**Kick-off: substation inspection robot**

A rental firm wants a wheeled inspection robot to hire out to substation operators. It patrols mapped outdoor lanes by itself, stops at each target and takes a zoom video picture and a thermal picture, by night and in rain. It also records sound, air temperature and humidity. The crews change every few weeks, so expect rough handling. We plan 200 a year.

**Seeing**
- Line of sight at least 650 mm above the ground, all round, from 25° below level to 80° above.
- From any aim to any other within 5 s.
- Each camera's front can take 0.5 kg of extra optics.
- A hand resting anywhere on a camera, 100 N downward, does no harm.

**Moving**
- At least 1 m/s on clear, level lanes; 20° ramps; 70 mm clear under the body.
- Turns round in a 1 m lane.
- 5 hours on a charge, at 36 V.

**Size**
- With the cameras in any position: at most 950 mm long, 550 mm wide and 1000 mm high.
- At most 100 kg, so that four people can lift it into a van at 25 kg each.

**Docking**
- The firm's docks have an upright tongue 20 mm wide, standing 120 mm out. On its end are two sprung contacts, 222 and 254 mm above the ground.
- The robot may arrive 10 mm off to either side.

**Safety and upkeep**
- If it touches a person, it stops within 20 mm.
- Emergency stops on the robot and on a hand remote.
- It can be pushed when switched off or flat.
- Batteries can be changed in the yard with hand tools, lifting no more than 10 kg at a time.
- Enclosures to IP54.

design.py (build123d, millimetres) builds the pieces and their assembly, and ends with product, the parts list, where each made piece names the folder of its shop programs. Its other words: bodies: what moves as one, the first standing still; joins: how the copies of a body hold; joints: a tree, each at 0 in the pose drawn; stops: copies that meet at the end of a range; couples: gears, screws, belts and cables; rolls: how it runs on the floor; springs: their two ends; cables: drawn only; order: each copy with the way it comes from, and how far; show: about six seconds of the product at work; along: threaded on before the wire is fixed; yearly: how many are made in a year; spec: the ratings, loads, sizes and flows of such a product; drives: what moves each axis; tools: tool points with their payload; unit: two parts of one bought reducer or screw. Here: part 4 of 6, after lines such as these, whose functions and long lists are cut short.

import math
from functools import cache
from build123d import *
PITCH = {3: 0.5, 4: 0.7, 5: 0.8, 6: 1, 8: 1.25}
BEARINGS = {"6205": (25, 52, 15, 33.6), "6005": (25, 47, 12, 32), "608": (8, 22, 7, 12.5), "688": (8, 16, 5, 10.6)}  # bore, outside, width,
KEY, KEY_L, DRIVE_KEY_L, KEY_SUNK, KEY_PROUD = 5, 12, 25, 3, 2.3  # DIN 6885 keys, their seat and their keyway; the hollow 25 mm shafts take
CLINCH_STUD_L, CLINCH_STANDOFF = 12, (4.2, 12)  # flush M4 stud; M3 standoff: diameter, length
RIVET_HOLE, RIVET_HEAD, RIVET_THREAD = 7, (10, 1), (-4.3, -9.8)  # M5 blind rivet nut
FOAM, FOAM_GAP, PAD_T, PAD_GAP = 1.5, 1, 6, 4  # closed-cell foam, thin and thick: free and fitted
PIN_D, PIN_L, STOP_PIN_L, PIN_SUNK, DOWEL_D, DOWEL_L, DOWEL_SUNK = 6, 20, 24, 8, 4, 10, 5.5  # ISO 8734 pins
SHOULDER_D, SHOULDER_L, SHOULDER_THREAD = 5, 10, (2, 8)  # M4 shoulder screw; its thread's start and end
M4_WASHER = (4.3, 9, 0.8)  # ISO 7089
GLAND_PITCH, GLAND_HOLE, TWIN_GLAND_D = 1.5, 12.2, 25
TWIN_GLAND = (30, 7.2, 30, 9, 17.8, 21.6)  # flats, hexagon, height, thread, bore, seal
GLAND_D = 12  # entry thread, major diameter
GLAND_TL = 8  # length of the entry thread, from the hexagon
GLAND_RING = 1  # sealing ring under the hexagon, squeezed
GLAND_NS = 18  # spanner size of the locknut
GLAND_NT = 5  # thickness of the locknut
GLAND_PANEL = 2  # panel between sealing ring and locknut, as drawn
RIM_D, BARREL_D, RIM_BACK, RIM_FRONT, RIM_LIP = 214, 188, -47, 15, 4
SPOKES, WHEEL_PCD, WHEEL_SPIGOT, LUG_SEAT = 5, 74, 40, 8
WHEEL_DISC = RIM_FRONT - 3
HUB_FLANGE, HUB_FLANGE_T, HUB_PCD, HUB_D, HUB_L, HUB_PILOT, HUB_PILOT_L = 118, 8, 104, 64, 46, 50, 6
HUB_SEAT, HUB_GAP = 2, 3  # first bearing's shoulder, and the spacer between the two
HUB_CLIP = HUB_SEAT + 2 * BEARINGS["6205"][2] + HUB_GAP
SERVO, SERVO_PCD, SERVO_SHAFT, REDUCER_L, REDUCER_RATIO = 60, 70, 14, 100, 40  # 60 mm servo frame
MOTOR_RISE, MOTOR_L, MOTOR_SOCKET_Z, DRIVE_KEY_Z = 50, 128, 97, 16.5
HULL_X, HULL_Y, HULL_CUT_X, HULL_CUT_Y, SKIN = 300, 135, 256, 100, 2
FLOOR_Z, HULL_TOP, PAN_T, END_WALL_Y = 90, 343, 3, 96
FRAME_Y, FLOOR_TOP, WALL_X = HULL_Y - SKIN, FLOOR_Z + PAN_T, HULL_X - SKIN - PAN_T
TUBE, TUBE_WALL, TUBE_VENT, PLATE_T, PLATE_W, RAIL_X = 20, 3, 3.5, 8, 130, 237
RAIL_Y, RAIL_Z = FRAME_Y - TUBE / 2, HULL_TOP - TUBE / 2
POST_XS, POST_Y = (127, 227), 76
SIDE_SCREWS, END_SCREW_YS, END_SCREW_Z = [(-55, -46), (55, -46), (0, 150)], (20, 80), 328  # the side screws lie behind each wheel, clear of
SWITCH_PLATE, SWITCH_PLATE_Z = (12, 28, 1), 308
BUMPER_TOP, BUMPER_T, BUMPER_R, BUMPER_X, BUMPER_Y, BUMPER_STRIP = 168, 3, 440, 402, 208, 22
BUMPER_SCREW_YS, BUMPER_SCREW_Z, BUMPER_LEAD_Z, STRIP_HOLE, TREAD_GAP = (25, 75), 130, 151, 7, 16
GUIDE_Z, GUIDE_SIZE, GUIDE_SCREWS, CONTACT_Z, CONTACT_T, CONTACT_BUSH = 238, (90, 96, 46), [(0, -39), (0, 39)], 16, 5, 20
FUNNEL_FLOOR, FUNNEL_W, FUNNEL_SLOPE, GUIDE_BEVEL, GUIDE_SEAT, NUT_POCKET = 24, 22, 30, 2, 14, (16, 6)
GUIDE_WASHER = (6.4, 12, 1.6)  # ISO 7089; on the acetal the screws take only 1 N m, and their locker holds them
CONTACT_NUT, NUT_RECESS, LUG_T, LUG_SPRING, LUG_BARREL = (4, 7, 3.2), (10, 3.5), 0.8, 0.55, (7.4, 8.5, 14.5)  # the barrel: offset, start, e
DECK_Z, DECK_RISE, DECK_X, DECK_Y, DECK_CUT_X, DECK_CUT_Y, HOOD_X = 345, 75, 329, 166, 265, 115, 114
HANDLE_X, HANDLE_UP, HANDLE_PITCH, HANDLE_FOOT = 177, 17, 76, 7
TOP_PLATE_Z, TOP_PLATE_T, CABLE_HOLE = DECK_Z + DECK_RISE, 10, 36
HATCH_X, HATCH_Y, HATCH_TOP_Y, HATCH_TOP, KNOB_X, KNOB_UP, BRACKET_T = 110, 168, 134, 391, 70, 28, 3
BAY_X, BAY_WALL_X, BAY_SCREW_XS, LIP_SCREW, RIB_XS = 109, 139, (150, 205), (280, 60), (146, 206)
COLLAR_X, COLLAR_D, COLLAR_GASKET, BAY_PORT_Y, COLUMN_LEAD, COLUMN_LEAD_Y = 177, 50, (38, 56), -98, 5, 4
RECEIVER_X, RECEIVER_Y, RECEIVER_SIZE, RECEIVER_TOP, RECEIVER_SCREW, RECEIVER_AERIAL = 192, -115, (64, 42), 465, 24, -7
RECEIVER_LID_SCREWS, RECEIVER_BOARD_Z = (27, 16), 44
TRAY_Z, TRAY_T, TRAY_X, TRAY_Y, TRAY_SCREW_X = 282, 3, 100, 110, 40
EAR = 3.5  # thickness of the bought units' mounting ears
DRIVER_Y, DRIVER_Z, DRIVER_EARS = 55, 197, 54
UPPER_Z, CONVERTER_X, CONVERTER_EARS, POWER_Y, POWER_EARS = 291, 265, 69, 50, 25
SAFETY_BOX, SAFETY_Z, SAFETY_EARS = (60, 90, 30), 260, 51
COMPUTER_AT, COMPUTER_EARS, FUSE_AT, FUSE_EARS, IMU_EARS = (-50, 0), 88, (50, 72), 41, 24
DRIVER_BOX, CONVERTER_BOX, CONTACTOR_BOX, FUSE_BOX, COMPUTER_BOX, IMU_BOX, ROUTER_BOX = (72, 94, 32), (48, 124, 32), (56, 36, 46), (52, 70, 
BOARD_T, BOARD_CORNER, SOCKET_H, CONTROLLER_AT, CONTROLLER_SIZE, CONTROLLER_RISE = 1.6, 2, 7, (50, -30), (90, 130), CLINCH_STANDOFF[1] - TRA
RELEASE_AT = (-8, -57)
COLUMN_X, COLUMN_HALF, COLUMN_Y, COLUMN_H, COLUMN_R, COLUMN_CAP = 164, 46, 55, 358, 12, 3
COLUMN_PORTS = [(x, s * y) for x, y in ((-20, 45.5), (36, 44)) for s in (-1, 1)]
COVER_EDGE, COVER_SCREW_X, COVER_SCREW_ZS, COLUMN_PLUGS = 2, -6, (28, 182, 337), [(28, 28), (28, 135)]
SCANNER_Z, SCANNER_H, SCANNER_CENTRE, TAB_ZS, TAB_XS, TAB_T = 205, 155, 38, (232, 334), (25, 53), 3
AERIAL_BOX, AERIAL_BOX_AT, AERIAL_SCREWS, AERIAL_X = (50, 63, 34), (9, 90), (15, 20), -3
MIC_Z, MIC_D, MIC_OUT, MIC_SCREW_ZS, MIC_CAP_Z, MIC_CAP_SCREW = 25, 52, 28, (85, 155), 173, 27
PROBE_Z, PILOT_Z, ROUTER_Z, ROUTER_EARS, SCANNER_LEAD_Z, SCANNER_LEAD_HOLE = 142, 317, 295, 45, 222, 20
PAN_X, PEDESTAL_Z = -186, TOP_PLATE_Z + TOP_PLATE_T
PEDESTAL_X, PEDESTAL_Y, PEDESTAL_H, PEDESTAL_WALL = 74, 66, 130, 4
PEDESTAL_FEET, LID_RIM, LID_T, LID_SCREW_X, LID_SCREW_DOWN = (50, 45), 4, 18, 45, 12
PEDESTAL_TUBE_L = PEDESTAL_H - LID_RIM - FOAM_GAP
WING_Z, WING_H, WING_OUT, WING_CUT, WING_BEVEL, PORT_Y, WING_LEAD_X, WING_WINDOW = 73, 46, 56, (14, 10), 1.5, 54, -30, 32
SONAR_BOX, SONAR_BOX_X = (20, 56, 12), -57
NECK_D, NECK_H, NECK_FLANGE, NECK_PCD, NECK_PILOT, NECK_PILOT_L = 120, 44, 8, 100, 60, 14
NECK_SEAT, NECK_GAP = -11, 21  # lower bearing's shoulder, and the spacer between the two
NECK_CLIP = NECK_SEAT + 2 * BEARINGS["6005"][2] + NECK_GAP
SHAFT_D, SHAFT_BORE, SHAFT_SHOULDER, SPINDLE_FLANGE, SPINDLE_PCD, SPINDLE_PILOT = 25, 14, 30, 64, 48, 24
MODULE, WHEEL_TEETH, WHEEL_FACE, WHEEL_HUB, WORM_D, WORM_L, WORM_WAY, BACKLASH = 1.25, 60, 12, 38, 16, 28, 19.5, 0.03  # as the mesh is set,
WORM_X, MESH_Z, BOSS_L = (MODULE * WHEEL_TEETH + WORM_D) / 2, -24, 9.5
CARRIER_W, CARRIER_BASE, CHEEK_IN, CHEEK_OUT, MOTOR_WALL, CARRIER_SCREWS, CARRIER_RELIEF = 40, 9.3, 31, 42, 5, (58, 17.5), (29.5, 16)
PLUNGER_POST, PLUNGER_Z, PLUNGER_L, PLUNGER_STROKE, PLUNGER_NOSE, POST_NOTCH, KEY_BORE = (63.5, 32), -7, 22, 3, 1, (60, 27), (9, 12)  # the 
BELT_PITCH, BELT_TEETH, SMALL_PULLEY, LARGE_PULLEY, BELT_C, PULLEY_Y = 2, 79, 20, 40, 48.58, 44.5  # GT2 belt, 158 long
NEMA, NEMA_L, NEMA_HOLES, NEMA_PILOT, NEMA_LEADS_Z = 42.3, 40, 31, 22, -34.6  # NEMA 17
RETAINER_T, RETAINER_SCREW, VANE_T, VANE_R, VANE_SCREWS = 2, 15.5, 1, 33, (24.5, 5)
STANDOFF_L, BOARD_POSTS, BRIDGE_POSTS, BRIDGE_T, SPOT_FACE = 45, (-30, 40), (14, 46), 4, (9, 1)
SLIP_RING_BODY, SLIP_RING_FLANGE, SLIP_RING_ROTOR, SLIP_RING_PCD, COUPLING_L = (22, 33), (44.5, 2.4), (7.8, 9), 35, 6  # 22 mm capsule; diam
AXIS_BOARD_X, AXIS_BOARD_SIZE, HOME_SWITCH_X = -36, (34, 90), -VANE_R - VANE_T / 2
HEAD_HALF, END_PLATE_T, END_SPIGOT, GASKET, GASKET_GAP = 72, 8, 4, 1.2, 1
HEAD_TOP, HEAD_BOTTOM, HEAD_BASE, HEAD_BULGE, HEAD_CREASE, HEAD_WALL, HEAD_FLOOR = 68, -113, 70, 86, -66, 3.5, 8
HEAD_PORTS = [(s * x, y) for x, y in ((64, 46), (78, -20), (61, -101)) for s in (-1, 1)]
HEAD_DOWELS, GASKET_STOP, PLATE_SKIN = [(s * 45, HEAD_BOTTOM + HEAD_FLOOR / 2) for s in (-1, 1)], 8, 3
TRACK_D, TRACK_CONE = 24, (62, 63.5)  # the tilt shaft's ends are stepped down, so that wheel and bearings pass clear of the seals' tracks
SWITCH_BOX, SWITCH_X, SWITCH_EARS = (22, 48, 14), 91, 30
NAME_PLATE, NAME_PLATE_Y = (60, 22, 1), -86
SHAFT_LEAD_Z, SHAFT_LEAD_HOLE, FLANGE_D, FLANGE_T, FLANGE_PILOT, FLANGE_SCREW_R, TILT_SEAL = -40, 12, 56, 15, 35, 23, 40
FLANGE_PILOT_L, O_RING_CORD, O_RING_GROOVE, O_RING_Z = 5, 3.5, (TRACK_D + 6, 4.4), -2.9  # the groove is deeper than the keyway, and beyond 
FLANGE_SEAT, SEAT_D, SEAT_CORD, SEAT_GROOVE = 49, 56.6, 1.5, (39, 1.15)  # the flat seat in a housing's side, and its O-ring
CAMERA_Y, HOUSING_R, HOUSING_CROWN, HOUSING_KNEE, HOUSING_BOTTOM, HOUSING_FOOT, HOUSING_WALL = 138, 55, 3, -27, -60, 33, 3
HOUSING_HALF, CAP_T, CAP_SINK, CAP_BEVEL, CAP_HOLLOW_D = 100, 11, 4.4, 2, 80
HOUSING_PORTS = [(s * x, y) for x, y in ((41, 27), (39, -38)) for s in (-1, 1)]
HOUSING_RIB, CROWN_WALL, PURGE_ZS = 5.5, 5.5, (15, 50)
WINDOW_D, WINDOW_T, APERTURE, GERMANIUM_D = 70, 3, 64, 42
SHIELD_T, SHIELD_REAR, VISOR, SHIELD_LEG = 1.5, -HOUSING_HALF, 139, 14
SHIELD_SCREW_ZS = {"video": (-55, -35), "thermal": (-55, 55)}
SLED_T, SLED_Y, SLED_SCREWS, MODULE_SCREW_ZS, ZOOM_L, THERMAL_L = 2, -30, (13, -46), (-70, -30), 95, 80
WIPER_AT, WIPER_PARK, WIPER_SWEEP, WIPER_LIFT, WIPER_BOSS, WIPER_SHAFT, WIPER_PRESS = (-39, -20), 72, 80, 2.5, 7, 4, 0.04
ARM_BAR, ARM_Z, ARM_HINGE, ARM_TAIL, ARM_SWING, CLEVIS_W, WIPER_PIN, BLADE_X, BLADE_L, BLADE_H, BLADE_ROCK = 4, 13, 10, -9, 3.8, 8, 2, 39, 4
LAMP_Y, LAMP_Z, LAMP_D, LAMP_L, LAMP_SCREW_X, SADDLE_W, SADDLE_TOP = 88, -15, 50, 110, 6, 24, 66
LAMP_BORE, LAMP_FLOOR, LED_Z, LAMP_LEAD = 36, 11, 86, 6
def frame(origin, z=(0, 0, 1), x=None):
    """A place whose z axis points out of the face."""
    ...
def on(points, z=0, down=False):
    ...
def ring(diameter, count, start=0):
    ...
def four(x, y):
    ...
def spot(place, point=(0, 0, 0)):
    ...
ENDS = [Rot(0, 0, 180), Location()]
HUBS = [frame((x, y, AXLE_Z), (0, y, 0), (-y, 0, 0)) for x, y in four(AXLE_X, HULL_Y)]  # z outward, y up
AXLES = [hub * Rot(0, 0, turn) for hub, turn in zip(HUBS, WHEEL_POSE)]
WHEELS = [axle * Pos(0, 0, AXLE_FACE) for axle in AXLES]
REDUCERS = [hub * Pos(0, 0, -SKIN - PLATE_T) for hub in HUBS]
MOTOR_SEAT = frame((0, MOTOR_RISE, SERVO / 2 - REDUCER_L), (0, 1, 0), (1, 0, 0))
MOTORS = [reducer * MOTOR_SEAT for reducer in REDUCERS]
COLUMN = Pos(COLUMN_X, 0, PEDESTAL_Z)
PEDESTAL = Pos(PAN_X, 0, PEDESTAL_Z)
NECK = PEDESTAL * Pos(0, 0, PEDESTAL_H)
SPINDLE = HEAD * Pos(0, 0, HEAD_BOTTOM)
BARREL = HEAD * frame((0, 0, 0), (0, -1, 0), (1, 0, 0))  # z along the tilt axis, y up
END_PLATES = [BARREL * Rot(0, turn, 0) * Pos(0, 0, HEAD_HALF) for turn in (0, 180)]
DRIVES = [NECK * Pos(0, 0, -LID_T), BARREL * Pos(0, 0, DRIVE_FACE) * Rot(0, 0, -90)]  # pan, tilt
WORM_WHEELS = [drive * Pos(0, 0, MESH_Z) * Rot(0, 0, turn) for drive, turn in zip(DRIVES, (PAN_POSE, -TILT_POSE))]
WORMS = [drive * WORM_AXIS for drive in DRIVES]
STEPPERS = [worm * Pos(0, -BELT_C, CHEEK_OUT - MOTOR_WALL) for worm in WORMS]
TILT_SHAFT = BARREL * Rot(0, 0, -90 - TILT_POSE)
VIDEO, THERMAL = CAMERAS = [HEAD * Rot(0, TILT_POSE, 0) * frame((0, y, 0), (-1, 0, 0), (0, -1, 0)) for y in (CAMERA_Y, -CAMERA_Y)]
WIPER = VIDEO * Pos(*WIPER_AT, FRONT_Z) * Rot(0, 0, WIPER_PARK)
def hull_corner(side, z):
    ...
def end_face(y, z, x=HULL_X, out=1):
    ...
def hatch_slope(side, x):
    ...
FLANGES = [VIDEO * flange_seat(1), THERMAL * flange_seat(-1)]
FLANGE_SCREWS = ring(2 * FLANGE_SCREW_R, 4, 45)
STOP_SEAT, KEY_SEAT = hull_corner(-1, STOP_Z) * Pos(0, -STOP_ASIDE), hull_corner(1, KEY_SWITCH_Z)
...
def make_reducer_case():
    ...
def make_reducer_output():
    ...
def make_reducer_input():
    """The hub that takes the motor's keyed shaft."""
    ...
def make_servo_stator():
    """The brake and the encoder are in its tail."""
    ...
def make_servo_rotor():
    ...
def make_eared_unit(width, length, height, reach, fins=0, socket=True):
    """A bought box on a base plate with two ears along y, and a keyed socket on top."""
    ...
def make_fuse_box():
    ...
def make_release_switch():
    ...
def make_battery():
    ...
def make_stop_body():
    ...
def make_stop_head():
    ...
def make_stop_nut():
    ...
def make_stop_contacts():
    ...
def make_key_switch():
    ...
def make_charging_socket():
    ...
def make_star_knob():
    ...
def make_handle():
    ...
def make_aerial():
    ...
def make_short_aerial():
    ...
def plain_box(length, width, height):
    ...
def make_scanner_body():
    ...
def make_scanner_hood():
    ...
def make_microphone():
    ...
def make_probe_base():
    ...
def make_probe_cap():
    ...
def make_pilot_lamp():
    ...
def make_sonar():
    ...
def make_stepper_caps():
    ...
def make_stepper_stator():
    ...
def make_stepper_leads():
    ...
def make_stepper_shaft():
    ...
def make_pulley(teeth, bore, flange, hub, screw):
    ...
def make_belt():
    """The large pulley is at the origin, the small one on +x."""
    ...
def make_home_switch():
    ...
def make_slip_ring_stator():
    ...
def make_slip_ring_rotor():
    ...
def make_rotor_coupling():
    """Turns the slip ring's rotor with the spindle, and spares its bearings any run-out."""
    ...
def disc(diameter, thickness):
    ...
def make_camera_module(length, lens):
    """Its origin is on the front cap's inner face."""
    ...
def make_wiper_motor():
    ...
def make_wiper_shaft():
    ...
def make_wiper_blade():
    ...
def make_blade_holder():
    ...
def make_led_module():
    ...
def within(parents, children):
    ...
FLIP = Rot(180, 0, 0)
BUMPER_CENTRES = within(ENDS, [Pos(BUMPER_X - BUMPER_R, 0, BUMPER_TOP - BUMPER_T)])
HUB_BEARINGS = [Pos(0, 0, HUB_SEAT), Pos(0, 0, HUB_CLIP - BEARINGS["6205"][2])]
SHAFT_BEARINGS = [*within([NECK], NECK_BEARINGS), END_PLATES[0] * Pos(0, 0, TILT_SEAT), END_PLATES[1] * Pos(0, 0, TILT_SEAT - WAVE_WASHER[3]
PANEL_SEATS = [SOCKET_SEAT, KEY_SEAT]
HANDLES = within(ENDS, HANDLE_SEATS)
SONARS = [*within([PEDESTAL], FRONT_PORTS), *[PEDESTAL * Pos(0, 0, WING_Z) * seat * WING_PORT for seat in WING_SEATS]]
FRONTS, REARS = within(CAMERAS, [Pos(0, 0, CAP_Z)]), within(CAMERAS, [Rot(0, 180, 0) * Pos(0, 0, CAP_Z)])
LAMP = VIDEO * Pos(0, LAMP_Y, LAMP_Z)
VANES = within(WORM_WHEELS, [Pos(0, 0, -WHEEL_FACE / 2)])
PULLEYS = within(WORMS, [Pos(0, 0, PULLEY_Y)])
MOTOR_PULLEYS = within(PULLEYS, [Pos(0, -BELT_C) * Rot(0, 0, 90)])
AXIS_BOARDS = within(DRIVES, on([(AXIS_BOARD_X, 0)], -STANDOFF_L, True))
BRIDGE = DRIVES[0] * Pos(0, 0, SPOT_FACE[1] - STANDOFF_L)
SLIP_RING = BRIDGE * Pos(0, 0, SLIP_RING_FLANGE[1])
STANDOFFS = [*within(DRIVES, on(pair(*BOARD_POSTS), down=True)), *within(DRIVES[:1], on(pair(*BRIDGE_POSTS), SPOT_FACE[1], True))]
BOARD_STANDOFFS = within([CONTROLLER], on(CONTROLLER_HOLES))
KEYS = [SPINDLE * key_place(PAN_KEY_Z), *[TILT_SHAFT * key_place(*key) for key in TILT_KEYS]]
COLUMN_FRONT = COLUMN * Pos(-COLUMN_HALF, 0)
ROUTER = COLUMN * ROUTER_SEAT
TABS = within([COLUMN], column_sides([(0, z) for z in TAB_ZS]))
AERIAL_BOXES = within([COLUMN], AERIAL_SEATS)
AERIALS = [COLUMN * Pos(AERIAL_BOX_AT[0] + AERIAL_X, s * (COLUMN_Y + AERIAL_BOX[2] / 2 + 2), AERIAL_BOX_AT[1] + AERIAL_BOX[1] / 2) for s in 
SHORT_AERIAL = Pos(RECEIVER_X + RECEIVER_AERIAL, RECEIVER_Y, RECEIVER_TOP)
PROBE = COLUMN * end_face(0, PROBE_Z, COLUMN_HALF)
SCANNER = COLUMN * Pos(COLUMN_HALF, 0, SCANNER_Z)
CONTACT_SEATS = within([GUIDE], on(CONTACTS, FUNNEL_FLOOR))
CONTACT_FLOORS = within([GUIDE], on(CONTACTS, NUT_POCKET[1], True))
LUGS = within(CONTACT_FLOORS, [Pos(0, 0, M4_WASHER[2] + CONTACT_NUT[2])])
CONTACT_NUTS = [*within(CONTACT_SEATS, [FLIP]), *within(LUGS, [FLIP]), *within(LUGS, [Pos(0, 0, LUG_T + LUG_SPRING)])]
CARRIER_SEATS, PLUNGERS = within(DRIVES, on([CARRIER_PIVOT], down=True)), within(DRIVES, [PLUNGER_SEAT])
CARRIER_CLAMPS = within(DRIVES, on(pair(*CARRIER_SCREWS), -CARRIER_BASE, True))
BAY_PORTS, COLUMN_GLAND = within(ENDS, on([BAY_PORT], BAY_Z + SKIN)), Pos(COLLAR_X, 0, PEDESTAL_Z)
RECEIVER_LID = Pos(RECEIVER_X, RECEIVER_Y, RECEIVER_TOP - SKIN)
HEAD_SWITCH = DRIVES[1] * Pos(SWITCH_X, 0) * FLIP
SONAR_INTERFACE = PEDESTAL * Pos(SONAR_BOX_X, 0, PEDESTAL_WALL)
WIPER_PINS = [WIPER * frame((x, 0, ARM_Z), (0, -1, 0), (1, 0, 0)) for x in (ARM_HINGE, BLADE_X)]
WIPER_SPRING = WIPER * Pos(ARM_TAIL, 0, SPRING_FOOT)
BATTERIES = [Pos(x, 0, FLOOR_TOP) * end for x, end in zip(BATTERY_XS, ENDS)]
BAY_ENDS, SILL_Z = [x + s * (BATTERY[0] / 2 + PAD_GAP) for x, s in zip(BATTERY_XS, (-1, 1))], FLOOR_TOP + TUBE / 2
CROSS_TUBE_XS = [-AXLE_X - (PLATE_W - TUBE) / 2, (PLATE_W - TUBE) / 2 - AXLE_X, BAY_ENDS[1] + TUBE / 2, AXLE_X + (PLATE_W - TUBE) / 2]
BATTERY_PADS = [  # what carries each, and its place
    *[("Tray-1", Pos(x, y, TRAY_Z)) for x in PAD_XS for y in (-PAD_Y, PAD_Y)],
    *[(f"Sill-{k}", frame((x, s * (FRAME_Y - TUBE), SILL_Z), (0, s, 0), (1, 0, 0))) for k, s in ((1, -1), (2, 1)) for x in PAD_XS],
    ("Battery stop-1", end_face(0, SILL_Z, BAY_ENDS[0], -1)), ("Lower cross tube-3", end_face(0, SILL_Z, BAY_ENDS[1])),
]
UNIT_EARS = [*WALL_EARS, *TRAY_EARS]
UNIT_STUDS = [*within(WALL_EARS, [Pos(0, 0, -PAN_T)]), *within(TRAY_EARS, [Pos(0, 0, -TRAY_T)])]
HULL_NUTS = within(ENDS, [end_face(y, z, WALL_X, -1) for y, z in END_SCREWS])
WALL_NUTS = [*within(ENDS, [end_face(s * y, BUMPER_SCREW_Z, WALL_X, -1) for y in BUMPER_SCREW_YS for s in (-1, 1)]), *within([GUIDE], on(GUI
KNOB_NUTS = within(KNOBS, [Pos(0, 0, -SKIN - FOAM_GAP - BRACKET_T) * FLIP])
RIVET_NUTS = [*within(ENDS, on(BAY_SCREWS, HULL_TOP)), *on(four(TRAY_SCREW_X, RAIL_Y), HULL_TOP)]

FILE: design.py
BUSHES = {
    "Cable bush": [*within(ENDS, [end_face(0, BUMPER_LEAD_Z, WALL_X, -1)]), *within(ENDS, [end_face(0, BUMPER_LEAD_Z, HULL_X + BUMPER_T)]), RECEIVER_SEAT * Pos(0, 0, -SKIN) * FLIP],
    "Long cable bush": [*[COLUMN * at * Pos(0, 0, -5) * FLIP for at in AERIAL_LEADS], VIDEO * crown(0, -CROWN_WALL) * FLIP],
}

# Every screw but the contacts' goes in with medium thread locker, which also seals those that pass through an outer wall. Screwed faces
# that rain reaches and that have no gasket get a film of sealant, and the lamp's lead is potted in its saddle
SCREWS = {  # standard, size, length, places
    "Router screw": ("ISO4762", 4, 10, ears(ROUTER, ROUTER_EARS, EAR)),
    "Motor screw": ("ISO4762", 5, 16, within(MOTORS, on(ring(SERVO_PCD, 4, 45), 8))),
    "Reducer screw": ("ISO10642", 5, 16, within(REDUCERS, on(ring(SERVO_PCD, 4, 45), PLATE_T))),
    "Hull screw": ("ISO7380", 4, 8, [*within(HUBS, on(SIDE_SCREWS)), *within(ENDS, [end_face(y, z) for y, z in END_SCREWS])]),
    "Hub screw": ("ISO4762", 6, 18, within(HUBS, on(ring(HUB_PCD, 4, 45), HUB_FLANGE_T))),
    "Wheel bolt": ("ISO7380", 8, 16, within(WHEELS, on(ring(WHEEL_PCD, SPOKES), LUG_SEAT))),
    "Bumper screw": ("ISO7380", 6, 12, within(ENDS, [end_face(s * y, BUMPER_SCREW_Z, HULL_X + BUMPER_T) for y in BUMPER_SCREW_YS for s in (-1, 1)])),
    "Guide screw": ("ISO4762", 6, 25, within([GUIDE], on(GUIDE_SCREWS, GUIDE_SEAT + GUIDE_WASHER[2]))),
    "Contact screw": ("ISO10642", 4, 35, within(CONTACT_SEATS, [Pos(0, 0, CONTACT_T)])),
    "Tray screw": ("ISO4762", 5, 20, on(four(TRAY_SCREW_X, RAIL_Y), BAY_Z + TRAY_T + BRACKET_T)),
    "Bay screw": ("ISO7380", 5, 14, within(ENDS, on(BAY_SCREWS, BAY_Z + SKIN))),
    "Handle screw": ("ISO4762", 4, 16, within(HANDLES, on(HANDLE_FEET, HANDLE_FOOT))),
    "Post screw": ("ISO4762", 6, 110, within(ENDS, on(POSTS, PEDESTAL_Z - 6.5))),
    "Column screw": ("ISO4762", 5, 16, within([COLUMN], on(COLUMN_PORTS, 5.5 - TOP_PLATE_T, True))),
    "Column cap screw": ("ISO7380", 5, 12, within([COLUMN], on(COLUMN_PORTS, COLUMN_H + COLUMN_CAP))),
    "Cover screw": ("ISO7380", 4, 8, within([COLUMN], column_sides(COVER_SCREWS))),
    "Microphone screw": ("ISO7380", 4, 8, [COLUMN_FRONT * end_face(y, z, SKIN) for y, z in MIC_SCREWS]),
    "Tab screw": ("ISO7380", 4, 8, within(TABS, on([(x, 0) for x in TAB_XS], TAB_T))),
    "Aerial box screw": ("ISO4762", 4, 35, within(AERIAL_BOXES, on(AERIAL_HOLES, AERIAL_BOX[2] - 4))),
    "Pedestal screw": ("ISO4762", 6, 12, within([PEDESTAL], on(four(*PEDESTAL_FEET), PEDESTAL_WALL))),
    "Lid screw": ("ISO10642", 4, 12, within([NECK], LID_SCREWS)),
    "Neck bolt": ("ISO4762", 8, 20, within([NECK], on(ring(NECK_PCD, 4), NECK_FLANGE))),
    "Spindle screw": ("ISO4762", 5, 14, within([SPINDLE], on(ring(SPINDLE_PCD, 4, 45), -6.5, True))),
    "Switch screw": ("ISO7380", 4, 10, ears(HEAD_SWITCH, SWITCH_EARS, EAR)),
    "Back screw": ("ISO7380", 4, 6, [PEDESTAL * at * Pos(0, 0, SKIN) for at in BACK_SEATS]),
    "Blanking screw": ("ISO7380", 4, 6, within([COLUMN], column_sides(COLUMN_PLUGS))),  # in the seats for optional sensors
    "Purge screw": ("ISO7380", 3, 6, within(CAMERAS, PURGE_PORTS)),
    "Clamp screw": ("ISO4762", 4, 18, within(CARRIER_CLAMPS, [Pos(0, 0, M4_WASHER[2])])),
    "Retainer screw": ("ISO7380", 3, 8, within(WORMS, on([(-RETAINER_SCREW, 0), (RETAINER_SCREW, 0)], CHEEK_OUT + RETAINER_T))),
    "Stepper screw": ("ISO4762", 3, 8, within(STEPPERS, on(four(NEMA_HOLES / 2, NEMA_HOLES / 2), MOTOR_WALL))),
    "Worm set screw": ("ISO4026", 4, 5, within(PULLEYS, [frame((WORM_FLAT + 5, 0, 3.5), (1, 0, 0))])),
    "Stepper set screw": ("ISO4026", 3, 5, within(MOTOR_PULLEYS, [frame((7, 0, 3.5), (1, 0, 0))])),
    "Vane screw": ("ISO7380", 3, 6, within(VANES, on(VANE_HOLES, -VANE_T, True))),
    "Board screw": ("ISO7380", 3, 6, [*within(AXIS_BOARDS, on(AXIS_BOARD_HOLES, BOARD_T)), *within(BOARD_STANDOFFS, [Pos(0, 0, CONTROLLER_RISE + BOARD_T)])]),
    "Bridge screw": ("ISO7380", 3, 8, within([BRIDGE], on(pair(*BRIDGE_POSTS), -BRIDGE_T, True))),
    "Slip ring screw": ("ISO7380", 4, 8, within([SLIP_RING], on(SLIP_RING_HOLES))),
    "End plate screw": ("ISO10642", 4, 20, within(END_PLATES, on(HEAD_PORTS))),
    "Flange screw": ("ISO10642", 4, 20, within(FLANGES, on(FLANGE_SCREWS, FLANGE_T))),
    "Flange set screw": ("ISO4026", 4, 12, within(FLANGES, [frame((KEY_SUNK - KEY - TRACK_D / 2 - 12, 0, FLANGE_T / 2), (-1, 0, 0))])),
    "Cap screw": ("ISO4762", 4, 16, within([*FRONTS, *REARS], on(HOUSING_PORTS, CAP_T - CAP_SINK))),
    "Sled screw": ("ISO7380", 3, 8, within(FRONTS, on(SLED_HOLES, -SLED_T, True))),
    "Module screw": ("ISO7380", 3, 6, within(FRONTS, [at * Pos(0, 0, SLED_T) for at in MODULE_FEET])),
    "Wiper set screw": ("ISO4026", 3, 4, [WIPER * frame((0, -5.5, WIPER_LIFT + WIPER_BOSS / 2), (0, -1, 0))]),
    "Shield screw": ("ISO7380", 4, 6, [THERMAL * crown(z, SHIELD_T) for z in SHIELD_SCREW_ZS["thermal"]]),
    "Saddle screw": ("ISO7380", 4, 12, [VIDEO * crown(z, SADDLE_TOP - HOUSING_CROWN - HOUSING_R) for z in SHIELD_SCREW_ZS["video"]]),
    "Lamp screw": ("ISO4762", 3, 12, within([LAMP], on([(-LAMP_SCREW_X, 0), (LAMP_SCREW_X, 0)], -6, True))),
}


def screws(name):
    *kind, places = SCREWS[name]
    return [at * make_screw(*kind) for at in places]


if __name__ == "__main__":
    assembly = Compound(children=[
        Location() * make_floor_pan(),  # Floor pan-1
        *[at * make_drive_plate() for at in REDUCERS],  # Drive plate
        *[Pos(0, y, SILL_Z) * make_sill() for y in (-RAIL_Y, RAIL_Y)],  # Sill
        *[Pos(x, 0, SILL_Z) * Rot(0, 0, 90) * make_lower_cross_tube() for x in CROSS_TUBE_XS],  # Lower cross tube
        Pos(BAY_ENDS[0] - TUBE / 2, 0, SILL_Z) * Rot(0, 0, 90) * make_battery_stop(),  # Battery stop-1
        *[at * make_corner_seal() for at in within(ENDS, [Pos(0, 0, FLOOR_TOP), Pos(0, 0, FLOOR_TOP + PAD_T) * FLIP])],  # Corner seal
        *[end * Pos(0, RAIL_Y, RAIL_Z) * make_top_rail() for end in ENDS],  # Top rail
        *[end * Pos(x, 0, RAIL_Z) * Rot(0, 0, 90) * make_upper_cross_tube() for end in ENDS for x in POST_XS],  # Upper cross tube
        *[at * make_nut(6, 11, 5) for at in within(ENDS, on(POSTS, HULL_TOP - TUBE, True))],  # Weld nut
        *[at * make_clinch_nut(6) for at in WALL_NUTS],  # Wall nut
        *[at * make_clinch_nut(4) for at in HULL_NUTS],  # Hull nut
        *[at * make_rivet_nut() for at in RIVET_NUTS],  # Rivet nut
        *[at * make_clinch_stud() for at in UNIT_STUDS],  # Unit stud
        *[at * Pos(0, 0, EAR) * make_nylon_nut() for at in UNIT_EARS],  # Unit nut
        *[at * make_cable_bush(4) for at in BUSHES["Cable bush"]],  # Cable bush
        *[at * make_cable_bush(6.8) for at in BUSHES["Long cable bush"]],  # Long cable bush
        SPINDLE * Pos(0, 0, HEAD_FLOOR) * make_head_grommet(),  # Head grommet-1
        *[at * make_eared_unit(*DRIVER_BOX, DRIVER_EARS, 6) for at in DRIVERS],  # Servo driver
        CONVERTER * make_eared_unit(*CONVERTER_BOX, CONVERTER_EARS, 5),  # Converter-1
        CONTACTOR * make_eared_unit(*CONTACTOR_BOX, POWER_EARS),  # Contactor-1
        SAFETY_RELAY * make_eared_unit(*SAFETY_BOX, SAFETY_EARS),  # Safety relay-1
        FUSE * make_fuse_box(),  # Fuse box-1
        *[at * make_reducer_case() for at in REDUCERS],  # Reducer case
        *[axle * Pos(0, 0, -SKIN - PLATE_T) * make_reducer_output() for axle in AXLES],  # Reducer output
        *[at * make_reducer_input() for at in MOTORS],  # Reducer input
        *[axle * Pos(0, 0, -SKIN - PLATE_T) * key_place(DRIVE_KEY_Z, SERVO_SHAFT) * make_key(DRIVE_KEY_L) for axle in AXLES],  # Drive key
        *[at * make_servo_stator() for at in MOTORS],  # Servo stator
        *[at * make_servo_rotor() for at in MOTORS],  # Servo rotor
        Location() * make_near_hull(),  # Near hull-1
        Location() * make_far_hull(),  # Far hull-1
        LOW_SONAR * make_sonar(),  # Low sonar-1
        *[at * make_drain_valve() for at in DRAINS],  # Drain valve
        STOP_SEAT * make_stop_body(),  # Stop button body-1
        STOP_SEAT * make_stop_head(),  # Stop button head-1
        STOP_SEAT * make_stop_nut(),  # Stop button nut-1
        STOP_SEAT * make_stop_contacts(),  # Stop button contacts-1
        SOCKET_SEAT * make_charging_socket(),  # Charging socket-1
        KEY_SEAT * make_key_switch(),  # Key switch-1
        hull_corner(1, SWITCH_PLATE_Z) * make_switch_plate(),  # Switch plate-1
        *[at * Pos(0, 0, -SKIN - 4) * make_nut(16, 19, 4) for at in PANEL_SEATS],  # Panel nut
        *[at * make_hub_housing() for at in HUBS],  # Hub housing
        *[at * make_outer_ring("6205") for at in within(HUBS, HUB_BEARINGS)],  # Hub bearing outer
        *[at * make_inner_ring("6205") for at in within(HUBS, HUB_BEARINGS)],  # Hub bearing inner
        *[at * Pos(0, 0, HUB_SEAT + BEARINGS["6205"][2]) * make_hub_spacer() for at in HUBS],  # Hub spacer
        *[at * Pos(0, 0, HUB_SEAT + BEARINGS["6205"][2]) * make_axle_spacer() for at in HUBS],  # Axle spacer
        *[at * Pos(0, 0, HUB_CLIP) * make_clip(46.5, 55, 2, 12) for at in HUBS],  # Hub circlip
        *[at * Pos(0, 0, HUB_L) * FLIP * make_seal(35, 52) for at in HUBS],  # Hub seal
        *[at * make_axle() for at in AXLES],  # Axle
        *[at * Pos(0, 0, HUB_SEAT - 1.2) * make_clip(23.9, 30, 1.2, 4) for at in AXLES],  # Axle circlip
        *[at * make_wheel() for at in WHEELS],  # Wheel
        *[at * Pos(0, 0, (RIM_FRONT + RIM_BACK) / 2) * make_tyre() for at in WHEELS],  # Tyre
        *[at * VALVE_SEAT * make_valve() for at in WHEELS],  # Valve
        *[at * Pos(0, 0, WHEEL_DISC) * make_hub_cap() for at in WHEELS],  # Hub cap
        *[at * make_bumper_plate() for at in ENDS],  # Bumper plate
        *[at * make_bumper_strip() for at in BUMPER_CENTRES],  # Bumper strip
        *[at * make_safety_edge() for at in BUMPER_CENTRES],  # Safety edge
        *[at * make_edge_rail() for at in BUMPER_CENTRES],  # Edge rail
        GUIDE * make_charging_guide(),  # Charging guide-1
        *[GUIDE * at * sleeve(*GUIDE_WASHER) for at in on(GUIDE_SCREWS, GUIDE_SEAT)],  # Guide washer
        *[at * make_charging_contact() for at in CONTACT_SEATS],  # Charging contact
        *[at * make_nut(*CONTACT_NUT) for at in CONTACT_NUTS],  # Contact nut
        *[at * sleeve(*M4_WASHER) for at in CONTACT_FLOORS],  # Contact washer
        *[at * make_contact_lug() for at in LUGS],  # Contact lug
        *[at * Pos(0, 0, LUG_T) * sleeve(*M4_WASHER[:2], 0.5) for at in LUGS],  # Lug washer
        *[at * make_battery() for at in BATTERIES],  # Battery
        *[at * make_battery_pad() for _, at in BATTERY_PADS],  # Battery pad
        Location() * make_tray(),  # Tray-1
        COMPUTER * make_eared_unit(*COMPUTER_BOX, COMPUTER_EARS, 9),  # Computer-1
        IMU * make_eared_unit(*IMU_BOX, IMU_EARS),  # Inertial unit-1
        *[at * Pos(0, 0, -TRAY_T) * sleeve(3, *CLINCH_STANDOFF) for at in BOARD_STANDOFFS],  # Short standoff
        CONTROLLER * Pos(0, 0, CONTROLLER_RISE) * make_controller_board(),  # Controller board-1
        CONTROLLER * Pos(*RELEASE_AT, CONTROLLER_RISE + BOARD_T) * make_release_switch(),  # Release switch-1
        *[at * make_hatch_bracket() for at in ENDS],  # Hatch bracket
        *[at * make_clinch_nut(6) for at in KNOB_NUTS],  # Knob nut
        Location() * make_hatch(),  # Hatch-1
        *[end * end_face(0, 0, BAY_X - SKIN - PAD_T) * make_hatch_end_gasket() for end in ENDS],  # Hatch end gasket
        *[hatch_slope(side, 0) * Pos(0, 0, -SKIN - FOAM_GAP) * make_hatch_side_gasket() for side in (-1, 1)],  # Hatch side gasket
        *[end * Pos(0, RAIL_Y, HULL_TOP) * make_rail_gasket() for end in ENDS],  # Rail gasket
        *[at * make_star_knob() for at in KNOBS],  # Star knob
        *[at * Pos(0, 0, HULL_TOP) * make_bay_gasket() for at in ENDS],  # Bay gasket
        *[at * Pos(0, 0, BAY_Z) * make_bay_cover() for at in ENDS],  # Bay cover
        *[at * frame((BAY_WALL_X, 0, BAY_Z + SKIN), (1, 0, 0), (0, 1, 0)) * make_bay_wall() for at in ENDS],  # Bay wall
        *[at * Pos(COLLAR_X, 0, BAY_Z + SKIN) * make_bay_collar() for at in ENDS],  # Bay collar
        *[at * Pos(COLLAR_X, 0, TOP_PLATE_Z - PAD_T) * make_collar_gasket() for at in ENDS],  # Collar gasket
        BAY_PORTS[0] * make_breather(),  # Breather-1
        BAY_PORTS[0] * Pos(0, 0, -SKIN) * FLIP * make_nut(GLAND_D, GLAND_NS, GLAND_NT),  # Breather nut-1
        BAY_PORTS[1] * make_gland_body(),  # Receiver gland-1
        BAY_PORTS[1] * make_gland_seal(),  # Receiver gland seal-1
        BAY_PORTS[1] * make_gland_dome_nut(),  # Receiver gland dome-1
        BAY_PORTS[1] * make_gland_locknut(),  # Gland nut-1
        COLUMN_GLAND * make_twin_gland(),  # Column gland-1
        COLUMN_GLAND * make_twin_gland_seal(),  # Column gland seal-1
        *[at * make_post() for at in within(ENDS, on(POSTS, HULL_TOP))],  # Post
        ENDS[0] * make_head_hood(),  # Head hood-1
        ENDS[1] * make_column_hood(),  # Column hood-1
        *[at * Pos(0, 0, TOP_PLATE_Z) * make_hood_roof() for at in ENDS],  # Hood roof
        *[end * frame((x, 0, DECK_Z), (1, 0, 0), (0, 1, 0)) * make_hood_rib() for end in ENDS for x in RIB_XS],  # Hood rib
        *[at * make_handle() for at in HANDLES],  # Handle
        *[at * make_nylon_nut() for at in within(HANDLES, on(HANDLE_FEET, -SKIN, True))],  # Handle nut
        RECEIVER * make_receiver_box(),  # Receiver box-1
        RECEIVER * frame((14, RECEIVER_SIZE[1] / 2 - 3, RECEIVER_BOARD_Z), (0, -1, 0), (1, 0, 0)) * plain_box(24, 22, 7),  # Remote receiver-1
        RECEIVER_LID * make_receiver_lid(),  # Receiver lid-1
        *[RECEIVER_LID * at * make_tapping_screw(2.9, 9.5) for at in on(four(*RECEIVER_LID_SCREWS), SKIN)],  # Receiver lid screw
        SHORT_AERIAL * make_short_aerial(),  # Short aerial-1

        SHORT_AERIAL * Pos(0, 0, -SKIN - 4) * make_nut(8, 13, 4),  # Aerial nut-1
        *[RECEIVER_SEAT * Pos(x, 0, -SKIN) * FLIP * make_tapping_screw(3.5, 13) for x in (-RECEIVER_SCREW, RECEIVER_SCREW)],  # Receiver screw
        ENDS[0] * Pos(0, 0, TOP_PLATE_Z) * make_pedestal_plate(),  # Pedestal plate-1
        ENDS[1] * Pos(0, 0, TOP_PLATE_Z) * make_column_plate(),  # Column plate-1
        COLUMN * make_column_spine(),  # Column spine-1
        COLUMN * make_column_cover(),  # Column cover-1
        COLUMN * Pos(0, 0, COLUMN_H) * make_column_cap(),  # Column cap-1
        ROUTER * make_eared_unit(*ROUTER_BOX, ROUTER_EARS),  # Router-1
        COLUMN_FRONT * make_microphone(),  # Microphone-1
        COLUMN_FRONT * Pos(0, 0, MIC_CAP_Z) * make_microphone_cap(),  # Microphone cap-1
        COLUMN_FRONT * end_face(0, PILOT_Z, 0, -1) * make_pilot_lamp(),  # Pilot lamp-1
        SCANNER * make_scanner_body(),  # Scanner body-1
        SCANNER * make_scanner_hood(),  # Scanner hood-1
        *[at * make_scanner_tab() for at in TABS],  # Scanner tab
        PROBE * make_probe_base(),  # Weather probe base-1
        PROBE * make_probe_cap(),  # Weather probe cap-1
        *[at * make_aerial_box() for at in AERIAL_BOXES],  # Aerial box
        *[at * make_aerial() for at in AERIALS],  # Aerial
        PEDESTAL * make_pedestal_tube(),  # Pedestal tube-1
        PEDESTAL * make_pedestal_floor(),  # Pedestal floor-1
        *[PEDESTAL * Pos(0, 0, WING_Z) * at * make_sensor_wing() for at in WING_SEATS],  # Sensor wing
        *[at * make_sonar() for at in SONARS],  # Sonar
        SONAR_INTERFACE * plain_box(*SONAR_BOX),  # Sonar interface-1
        PEDESTAL * end_face(0, 0, PEDESTAL_X) * make_pedestal_cover(),  # Pedestal cover-1
        PEDESTAL * Pos(0, 0, PEDESTAL_TUBE_L) * make_lid_gasket(),  # Lid gasket-1
        NECK * make_pedestal_lid(),  # Pedestal lid-1
        NECK * make_neck(),  # Neck-1
        *[at * make_outer_ring("6005") for at in SHAFT_BEARINGS],  # Shaft bearing outer
        *[at * make_inner_ring("6005") for at in SHAFT_BEARINGS],  # Shaft bearing inner
        NECK * Pos(0, 0, NECK_SEAT + BEARINGS["6005"][2]) * make_neck_spacer(),  # Neck spacer-1
        NECK * Pos(0, 0, NECK_SEAT + BEARINGS["6005"][2]) * make_spindle_spacer(),  # Spindle spacer-1
        SHAFT_BEARINGS[3] * Pos(0, 0, BEARINGS["6005"][2]) * make_wave_washer(),  # Tilt wave washer-1
        NECK * Pos(0, 0, NECK_CLIP) * make_clip(42, 49.5, 1.75, 11),  # Neck circlip-1
        NECK * Pos(0, 0, NECK_H) * FLIP * make_seal(30, 47),  # Neck seal-1
        SPINDLE * make_pan_spindle(),  # Pan spindle-1
        DRIVES[0] * Pos(0, 0, -BOSS_L) * make_pan_sleeve(),  # Pan sleeve-1
        SPINDLE * Pos(0, 0, SPINDLE_NUT - 7) * make_lock_nut(),  # Lock nut-1
        BRIDGE * make_slip_ring_bridge(),  # Slip ring bridge-1
        SLIP_RING * make_slip_ring_stator(),  # Slip ring stator-1
        SLIP_RING * make_slip_ring_rotor(),  # Slip ring rotor-1
        SLIP_RING * Pos(0, 0, SLIP_RING_ROTOR[1] - COUPLING_L) * make_rotor_coupling(),  # Rotor coupling-1
        *[at * make_key(KEY_L) for at in KEYS],  # Key
        *[at * make_worm_wheel() for at in WORM_WHEELS],  # Worm wheel
        *[at * make_home_vane() for at in VANES],  # Home vane
        *[at * make_worm_carrier() for at in DRIVES],  # Worm carrier
        *[at * make_shoulder_screw() for at in CARRIER_SEATS],  # Carrier screw
        *[at * Pos(0, 0, CARRIER_BASE) * sleeve(5.3, 10, 0.5) for at in CARRIER_SEATS],  # Carrier washer
        *[at * sleeve(*M4_WASHER) for at in CARRIER_CLAMPS],  # Clamp washer
        *[at * make_plunger_body() for at in PLUNGERS],  # Plunger body
        *[at * Pos(0, 0, PLUNGER_NOSE - PLUNGER_STROKE) * make_plunger_pin() for at in PLUNGERS],  # Plunger pin
        *[at * make_pin(PIN_D, PIN_L) for at in within(DRIVES, on([PLUNGER_POST], PIN_SUNK, True))],  # Plunger post
        *[DRIVES[1] * at * make_pin(PIN_D, STOP_PIN_L) for at in on(STOP_PINS, PIN_SUNK, True)],  # Tilt stop
        WORM_WHEELS[1] * Pos(*WHEEL_PIN[0], -WHEEL_FACE / 2) * make_pin(PIN_D, PIN_L),  # Tilt pin-1
        *[at * make_worm() for at in WORMS],  # Worm
        *[at * Pos(0, 0, WORM_SHOULDERS[1]) * make_outer_ring("608") for at in WORMS],  # Thrust bearing outer
        *[at * Pos(0, 0, WORM_SHOULDERS[1]) * make_inner_ring("608") for at in WORMS],  # Thrust bearing inner
        *[at * Pos(0, 0, WORM_SHOULDERS[0] - BEARINGS["688"][2]) * make_outer_ring("688") for at in WORMS],  # Tail bearing outer
        *[at * Pos(0, 0, WORM_SHOULDERS[0] - BEARINGS["688"][2]) * make_inner_ring("688") for at in WORMS],  # Tail bearing inner
        *[at * Pos(0, 0, CHEEK_OUT) * make_clip(6, 12, 0.7, 5.3) for at in WORMS],  # Worm clip
        *[at * Pos(0, 0, CHEEK_OUT) * make_bearing_retainer() for at in WORMS],  # Bearing retainer
        *[at * make_stepper_caps() for at in STEPPERS],  # Stepper caps
        *[at * make_stepper_stator() for at in STEPPERS],  # Stepper stator
        *[at * make_stepper_leads() for at in STEPPERS],  # Stepper leads
        *[at * make_stepper_shaft() for at in STEPPERS],  # Stepper shaft
        *[at * make_pulley(LARGE_PULLEY, 8, 28, 18, 4) for at in PULLEYS],  # Worm pulley
        *[at * make_pulley(SMALL_PULLEY, 5, 16, 16, 3) for at in MOTOR_PULLEYS],  # Stepper pulley
        *[at * Pos(0, 0, 11.5) * Rot(0, 0, -90) * make_belt() for at in PULLEYS],  # Belt
        *[at * make_standoff() for at in STANDOFFS],  # Long standoff
        *[at * make_axis_board() for at in AXIS_BOARDS],  # Axis board
        *[at * Pos(HOME_SWITCH_X, 0, -STANDOFF_L) * make_home_switch() for at in DRIVES],  # Home switch
        BARREL * make_head_barrel(),  # Head barrel-1
        *[at * Pos(0, 0, -END_PLATE_T - GASKET) * make_head_gasket() for at in END_PLATES],  # Head gasket
        *[at * sleeve(4.1, GASKET_STOP, GASKET_GAP) for at in within(END_PLATES, on(HEAD_PORTS, -END_PLATE_T, True))],  # Gasket stop
        *[at * make_pin(DOWEL_D, DOWEL_L) for at in within(END_PLATES, on(HEAD_DOWELS, -END_PLATE_T - GASKET_GAP - DOWEL_SUNK))],  # Head dowel
        BARREL * frame((-HEAD_BASE, NAME_PLATE_Y, 0), (-1, 0, 0), (0, 0, 1)) * make_name_plate(),  # Name plate-1
        HEAD_SWITCH * make_eared_unit(*SWITCH_BOX, SWITCH_EARS),  # Ethernet switch-1
        *[at * make_end_plate() for at in END_PLATES],  # End plate
        *[at * Pos(0, 0, -2) * FLIP * make_seal(TRACK_D, TILT_SEAL) for at in END_PLATES],  # Tilt seal
        TILT_SHAFT * make_tilt_shaft(),  # Tilt shaft-1
        *[at * make_tilt_flange() for at in FLANGES],  # Tilt flange
        *[at * Pos(0, 0, O_RING_Z + O_RING_GROOVE[1] / 2) * make_o_ring(TRACK_D, O_RING_CORD) for at in FLANGES],  # Flange O-ring
        *[at * Pos(0, 0, -SEAT_GROOVE[1] / 2) * make_o_ring(FLANGE_PILOT, SEAT_CORD) for at in FLANGES],  # Seat O-ring
        VIDEO * make_video_housing(),  # Video housing-1
        THERMAL * make_thermal_housing(),  # Thermal housing-1
        *[at * Pos(0, 0, -GASKET) * make_housing_gasket() for at in (*FRONTS, *REARS)],  # Housing gasket
        FRONTS[0] * make_video_front(),  # Video front-1
        FRONTS[1] * make_thermal_front(),  # Thermal front-1
        *[at * make_rear_cap() for at in REARS],  # Rear cap
        FRONTS[0] * Pos(0, 0, CAP_T) * disc(WINDOW_D, WINDOW_T),  # Video window-1
        FRONTS[1] * Pos(0, 0, CAP_T) * make_thermal_bezel(),  # Thermal bezel-1
        FRONTS[1] * Pos(0, 0, CAP_T - 2) * disc(GERMANIUM_D, 2),  # Germanium window-1
        *[at * make_camera_sled() for at in FRONTS],  # Camera sled
        FRONTS[0] * make_camera_module(ZOOM_L, 48),  # Zoom camera-1
        FRONTS[1] * make_camera_module(THERMAL_L, 44),  # Thermal camera-1
        *[at * frame((0, SLED_Y - SLED_T, -50), (0, -1, 0), (1, 0, 0)) * plain_box(32, 26, 1.5) for at in FRONTS],  # Heater
        WIPER * make_wiper_motor(),  # Wiper motor-1
        WIPER * make_wiper_shaft(),  # Wiper shaft-1
        WIPER * Pos(0, 0, WIPER_LIFT) * make_wiper_hub(),  # Wiper hub-1
        WIPER * Pos(0, 0, ARM_Z) * make_wiper_arm(),  # Wiper arm-1
        WIPER_SPRING * make_wiper_spring(),  # Wiper spring-1
        *[at * Pos(0, 0, -CLEVIS_W / 2) * make_pin(WIPER_PIN, CLEVIS_W) for at in WIPER_PINS],  # Wiper pin
        WIPER * Pos(BLADE_X, 0) * make_blade_holder(),  # Blade holder-1
        WIPER * Pos(BLADE_X, 0) * make_wiper_blade(),  # Wiper blade-1
        VIDEO * make_video_shield(),  # Video shield-1
        THERMAL * make_thermal_shield(),  # Thermal shield-1
        VIDEO * make_lamp_saddle(),  # Lamp saddle-1
        LAMP * make_lamp_body(),  # Lamp body-1
        LAMP * Pos(0, 0, LED_Z) * make_led_module(),  # LED module-1
        LAMP * Pos(0, 0, LAMP_L - 1) * disc(44, 3),  # Lamp glass-1
        *screws("Router screw"),  # Router screw
        *screws("Motor screw"),  # Motor screw
        *screws("Reducer screw"),  # Reducer screw
        *screws("Hull screw"),  # Hull screw
        *screws("Hub screw"),  # Hub screw
        *screws("Wheel bolt"),  # Wheel bolt
        *screws("Bumper screw"),  # Bumper screw
        *screws("Guide screw"),  # Guide screw
        *screws("Contact screw"),  # Contact screw
        *screws("Tray screw"),  # Tray screw
        *screws("Bay screw"),  # Bay screw
        *screws("Handle screw"),  # Handle screw
        *screws("Post screw"),  # Post screw
        *screws("Column screw"),  # Column screw
        *screws("Column cap screw"),  # Column cap screw
        *screws("Cover screw"),  # Cover screw
        *screws("Microphone screw"),  # Microphone screw
        *screws("Tab screw"),  # Tab screw
        *screws("Aerial box screw"),  # Aerial box screw
        *screws("Pedestal screw"),  # Pedestal screw
        *screws("Lid screw"),  # Lid screw
        *screws("Neck bolt"),  # Neck bolt
        *screws("Spindle screw"),  # Spindle screw
        *screws("Switch screw"),  # Switch screw
        *screws("Back screw"),  # Back screw
        *screws("Blanking screw"),  # Blanking screw
        *screws("Purge screw"),  # Purge screw
        *screws("Clamp screw"),  # Clamp screw
        *screws("Retainer screw"),  # Retainer screw
        *screws("Stepper screw"),  # Stepper screw
        *screws("Worm set screw"),  # Worm set screw
        *screws("Stepper set screw"),  # Stepper set screw
        *screws("Vane screw"),  # Vane screw
        *screws("Board screw"),  # Board screw
        *screws("Bridge screw"),  # Bridge screw
        *screws("Slip ring screw"),  # Slip ring screw
        *screws("End plate screw"),  # End plate screw
        *screws("Flange screw"),  # Flange screw
        *screws("Flange set screw"),  # Flange set screw
        *screws("Cap screw"),  # Cap screw
        *screws("Sled screw"),  # Sled screw
        *screws("Module screw"),  # Module screw
        *screws("Wiper set screw"),  # Wiper set screw
        *screws("Shield screw"),  # Shield screw
        *screws("Saddle screw"),  # Saddle screw
        *screws("Lamp screw"),  # Lamp screw
    ])


# ---- The product
AL, SHEET, PROFILE, STEEL, STAINLESS = "aluminium 6061-T6", "aluminium 5052-H32", "aluminium 6063-T6", "mild steel S235", "stainless steel 303"
BLACK, BLUE, WHITE, GREY, BRIGHT = "#1b1b1d paint", "#5f84bd paint", "#e9e7dc paint", "#d9dcd8 paint", "aluminium"
MADE = [  # material, finish, pieces
    (STEEL, BLACK, "Floor pan, Drive plate, Sill, Lower cross tube, Battery stop, Top rail, Upper cross tube"),
    (STEEL, "zinc steel", "Hatch bracket"),
    ("steel C45", "zinc steel", "Axle"),
    ("steel C45", "ground steel", "Worm"),
    ("stainless steel 304", "stainless steel", "Home vane, Bearing retainer, Name plate, Wiper spring, Switch plate"),
    (AL, "black anodised aluminium", "Tilt shaft, Pan spindle"),
    ("phosphor bronze", "bronze", "Worm wheel"),
    ("copper", "nickel", "Charging contact"),
    ("aluminium A356", "#d4d6d8 paint", "Wheel"),
    (SHEET, BLACK, "Near hull, Far hull, Bay cover, Bay wall, Column cover, Column cap, Receiver lid"),
    (SHEET, "#333436 paint", "Bumper plate, Bumper strip"),
    (SHEET, BLUE, "Head hood, Column hood, Hood roof, Hood rib, Hatch"),
    (SHEET, WHITE, "Video shield, Thermal shield"),
    (SHEET, GREY, "Pedestal floor, Pedestal cover, Scanner tab"),
    (SHEET, BRIGHT, "Tray, Camera sled, Slip ring bridge"),
    (PROFILE, BRIGHT, "Post"),
    (PROFILE, BLACK, "Column spine, Bay collar"),
    (PROFILE, GREY, "Pedestal tube"),
    (PROFILE, WHITE, "Head barrel, Video housing, Thermal housing"),
    (AL, BRIGHT, "Hub housing, Hub spacer, Axle spacer, Hub cap, Pedestal plate, Column plate, Neck spacer, Spindle spacer, Pan sleeve, Worm carrier, Lamp body, Wiper hub, Wiper arm"),
    (AL, BLACK, "Aerial box, Microphone cap, Thermal bezel, Tilt flange"),
    (AL, GREY, "Sensor wing, Pedestal lid"),
    (AL, WHITE, "Neck, End plate, Video front, Thermal front, Rear cap"),
    ("acetal (POM)", "black plastic", "Charging guide"),
    ("PA12", "black plastic", "Receiver box"),
    ("PA12", "white plastic", "Lamp saddle"),
    ("rubber EPDM", "black rubber", "Head gasket, Housing gasket"),
    ("foam", "black foam", "Battery pad, Bay gasket, Lid gasket, Corner seal, Hatch end gasket, Hatch side gasket, Rail gasket, Collar gasket"),
    ("FR4", "green plastic", "Controller board, Axis board"),
]


def thread(size, start, end, male=False, pitch=None):
    return {"male": male, "d": size, "pitch": pitch or PITCH[size], "from": list(start), "to": list(end)}


def tapped(places, size, depth):
    return [thread(size, spot(at), spot(at, (0, 0, -depth))) for at in places]


def stud(size, length, pitch=None):
    return [thread(size, (0, 0, 0), (0, 0, -length), True, pitch)]


def bought(name, material, finish, grams, threads=(), **more):
    return {"bought": name, "material": material, "finish": finish, "grams": grams, **({"threads": list(threads)} if threads else {}), **more}


REDUCER = "right-angle planetary reducer, 60 frame, 40:1, 44 N m rated, 70 N m peak, keyed shaft 14"
SERVO_MOTOR = "servo motor, 60 frame, 36 V 400 W, 3000 rpm, 1.27 N m at 14 A, 24 V holding brake of 1.3 N m, 2500-line encoder"
SERVO_DRIVER = "two-axis servo driver 20 to 50 V, 2 x 15 A, 2 x 30 A peak, 40 A fuse, RS-485, dynamic braking when disabled, built-in chopper and resistor, 0.15 s hold-up"
STEPPER = "NEMA stepper motor 17, 42 x 40, D shaft 5, 0.42 N m"
STOP_BUTTON = "emergency stop button 16 mm, 30 mm head, twist release, 2 NC"
SCANNER_UNIT = "outdoor laser scanner, 190 degrees, 80 m, 24 V 22 W, Ethernet"
PROBE_UNIT = "temperature and humidity probe 24 V, M12 x 1 stem"
SLIP_RING_UNIT = "capsule slip ring 22 mm, 18 ways of 2 A with Ethernet"
WIPER_MOTOR = "wiper gear motor 16 mm, 24 V, 30 rpm, 0.2 N m, built-in RS-485 driver and encoder, sealed M10 x 1 nose"
WIPER_BLADE = "wiper blade 46 long, with centre clevis"
EDGE_UNIT = "safety switching edge 25 x 24 on its rail, 430 long, 5 mm to switch and 10 mm overtravel, 8k2 end resistor"
SONAR_UNIT = "ultrasonic probe M12 x 1, 0.25 to 3 m, 60 degree beam, with lead and plug"
GLAND_UNIT = "cable gland M12 x 1.5, cable 3.5 to 7 mm, nylon, IP68"
TWIN_GLAND_UNIT = "cable gland M25 x 1.5 with slit seal for two cables of 5 mm, nylon, IP68"
GLAND_THREAD = thread(GLAND_D, (0, 0, GLAND_RING), (0, 0, GLAND_RING - GLAND_TL), True, GLAND_PITCH)
PLUNGER = "spring plunger M8 x 22, pin, socket, steel, 10 to 38 N"
BOUGHT = {
    "Servo driver": bought(SERVO_DRIVER, "aluminium", "black paint", 500),
    "Converter": bought("potted DC-DC converter 36 V to 24 V, 240 W", "aluminium", "aluminium", 380),
    "Contactor": bought("two-pole DC contactor 48 V 100 A with mirror contact, coil 24 V 5 W", "pa6", "black plastic", 380),
    "Safety relay": bought("two-channel safety relay 24 V 3 W, ISO 13849 PL d, for two 8k2 edges and a stop loop, with feedback loop, force-guided contacts 4 A, 15 ms", "PC", "yellow plastic", 200),
    "Fuse box": bought("fuse box 58 V with 100 A battery isolator, one 63 A, two 40 A and two 10 A fuses, and a blocking diode for the charger", "pa6", "black plastic", 300),
    "Release switch": bought("toggle switch for boards, two-pole changeover, 28 V 5 A", "pa6", "red plastic", 6),
    "Ethernet switch": bought("three-port Ethernet switch with 24 V outlets, 24 V 1 W", "ABS", "black plastic", 25),
    "Sonar interface": bought("six-channel ultrasonic ranging module, 24 V 1 W, RS-485", "ABS", "black plastic", 18),
    "Computer": bought("fanless computer 15 to 36 V 30 W, six serial ports", "aluminium", "dark grey paint", 1100),
    "Inertial unit": bought("inertial measurement unit 24 V 1 W, RS-232", "aluminium", "orange paint", 60),
    "Router": bought("wireless router with Ethernet switch, serial server and 24 V outlets, 24 V 6 W", "aluminium", "dark grey paint", 180),
    "Battery": bought("lithium iron phosphate pack 36 V 25 Ah 40 A for use in parallel, with RS-485 management, protection and thermistors, flame-retardant box with lifting strap, lead with 50 A plug", "ABS V0", "dark grey plastic", 8000),
    "Reducer case": bought(REDUCER, "aluminium", "aluminium", 1400, tapped([*on(ring(SERVO_PCD, 4, 45)), *within([MOTOR_SEAT], on(ring(SERVO_PCD, 4, 45)))], 5, 11)),
    "Reducer output": bought(REDUCER, "alloy steel 42CrMo4", "steel", 280),
    "Reducer input": bought(REDUCER, "alloy steel 42CrMo4", "steel", 110),
    "Servo stator": bought(SERVO_MOTOR, "aluminium", "black paint", 1150),
    "Servo rotor": bought(SERVO_MOTOR, "steel C45", "steel", 310),
    "Drive key": bought("parallel key DIN 6885 A 5 x 5 x 25", "steel C45", "steel", 4.7),
    "Key": bought("parallel key DIN 6885 A 5 x 5 x 12", "steel C45", "steel", 2),
    "Stop button body": bought(STOP_BUTTON, "pa6", "black plastic", 5, [thread(16, (0, 0, -9.5), (0, 0, -0.5), True, 1)]),
    "Stop button head": bought(STOP_BUTTON, "pa6", "red plastic", 6),
    "Stop button nut": bought(STOP_BUTTON, "pa6", "grey plastic", 1.5, [thread(16, (0, 0, -5.9), (0, 0, -2), pitch=1)]),
    "Stop button contacts": bought(STOP_BUTTON, "pa6", "grey plastic", 5),
    "Key switch": bought("key switch 16 mm, 48 V 10 A", "stainless steel 304", "stainless steel", 35, stud(16, 12, 1)),
    "Charging socket": bought("charging socket 16 mm, 2 poles 10 A, with cap", "zinc", "black plastic", 25, stud(16, 12, 1)),
    "Panel nut": bought("panel nut M16 x 1", "brass", "nickel", 4, [thread(16, (0, 0, 0), (0, 0, 4), pitch=1)]),
    **{f"{name} {part}": {"bought": f"BEARING {size}"} for name, size in (("Hub bearing", 6205), ("Shaft bearing", 6005), ("Thrust bearing", 608), ("Tail bearing", 688)) for part in ("outer", "inner")},
    "Hub circlip": bought("bore circlip DIN 472 52 x 2", "spring steel", "blackened steel", 8, flexible=True),
    "Neck circlip": bought("bore circlip DIN 472 47 x 1.75", "spring steel", "blackened steel", 6, flexible=True),
    "Axle circlip": bought("shaft circlip DIN 471 25 x 1.2", "spring steel", "blackened steel", 2, flexible=True),
    "Worm clip": {"bought": "DIN6799 6", "flexible": True},
    "Hub seal": bought("rotary shaft seal 35 x 52 x 7, type AS, nbr", "rubber NBR", "black rubber", 17),
    "Neck seal": bought("rotary shaft seal 30 x 47 x 7, type AS, nbr", "rubber NBR", "black rubber", 15),
    "Tilt seal": bought("rotary shaft seal 24 x 40 x 7, type AS, nbr", "rubber NBR", "black rubber", 12),
    "Tyre": bought("pneumatic tyre 300 x 68 with inner tube, for a 203 rim, block tread, 80 kg", "rubber NR", "#2a2a2a rubber", 1120),
    "Valve": bought("inner tube's rubber valve stem TR13", "rubber EPDM", "black rubber", 7),
    "Safety edge": bought(EDGE_UNIT, "rubber EPDM", "#2e2e30 rubber", 160),
    "Edge rail": bought(EDGE_UNIT, "aluminium", "aluminium", 50),
    "Weld nut": bought("hexagon weld nut DIN 929 M6", STEEL, BLACK, 3, [thread(6, (0, 0, 0), (0, 0, 5))]),
    "Wall nut": {"bought": "CLINCH M6"},
    "Knob nut": {"bought": "CLINCH M6"},
    "Hull nut": {"bought": "CLINCH M4"},
    "Unit stud": {"bought": f"STUD M4x{CLINCH_STUD_L}"},
    "Unit nut": {"bought": "ISO10511 M4"},
    "Short standoff": {"bought": f"STANDOFF M3x{CLINCH_STANDOFF[1]}"},
    "Rivet nut": bought("blind rivet nut M5, flat head, sheet 0.5-3, steel", "zinc steel", "zinc steel", 1.96, [thread(5, *[(0, 0, z) for z in RIVET_THREAD])], set=True),
    "Flange O-ring": {"bought": f"ORING {TRACK_D}x{O_RING_CORD}", "material": "rubber EPDM", "finish": "black rubber"},
    "Seat O-ring": {"bought": f"ORING {FLANGE_PILOT}x{SEAT_CORD}", "material": "rubber EPDM", "finish": "black rubber"},
    "Breather": bought("screw-in membrane vent M12 x 1.5", "pa6", "black plastic", 3, stud(GLAND_D, GLAND_TL - GLAND_RING, GLAND_PITCH)),
    "Breather nut": bought("locknut M12 x 1.5, nylon", "pa6", "black plastic", 1, [thread(GLAND_D, (0, 0, 0), (0, 0, GLAND_NT), pitch=GLAND_PITCH)]),
    "Receiver gland": bought(GLAND_UNIT, "pa6", "black plastic", 2, [GLAND_THREAD]),
    "Receiver gland seal": bought(GLAND_UNIT, "rubber", "black rubber", 0.6),
    "Receiver gland dome": bought(GLAND_UNIT, "pa6", "black plastic", 1.3),
    "Gland nut": bought(GLAND_UNIT, "pa6", "black plastic", 1, [thread(GLAND_D, (0, 0, -GLAND_PANEL), (0, 0, -GLAND_PANEL - GLAND_NT), pitch=GLAND_PITCH)]),
    "Column gland": bought(TWIN_GLAND_UNIT, "pa6", "black plastic", 16.1, stud(TWIN_GLAND_D, TWIN_GLAND[3], GLAND_PITCH)),
    "Column gland seal": bought(TWIN_GLAND_UNIT, "rubber EPDM", "black rubber", 5.5),
    "Drain valve": bought("push-in duckbill drain for an 8 mm hole", "rubber EPDM", "black rubber", 0.4),
    "Clamp washer": {"bought": "ISO7089 M4", "material": "stainless steel 304", "finish": "stainless steel"},
    "Carrier screw": bought("shoulder screw 5 x 10, M4, 12.9", "alloy steel 12.9", "blackened steel", 3.8, [thread(4, *[(0, 0, -z) for z in SHOULDER_THREAD], True)]),
    "Carrier washer": {"bought": "DIN137 M5"},
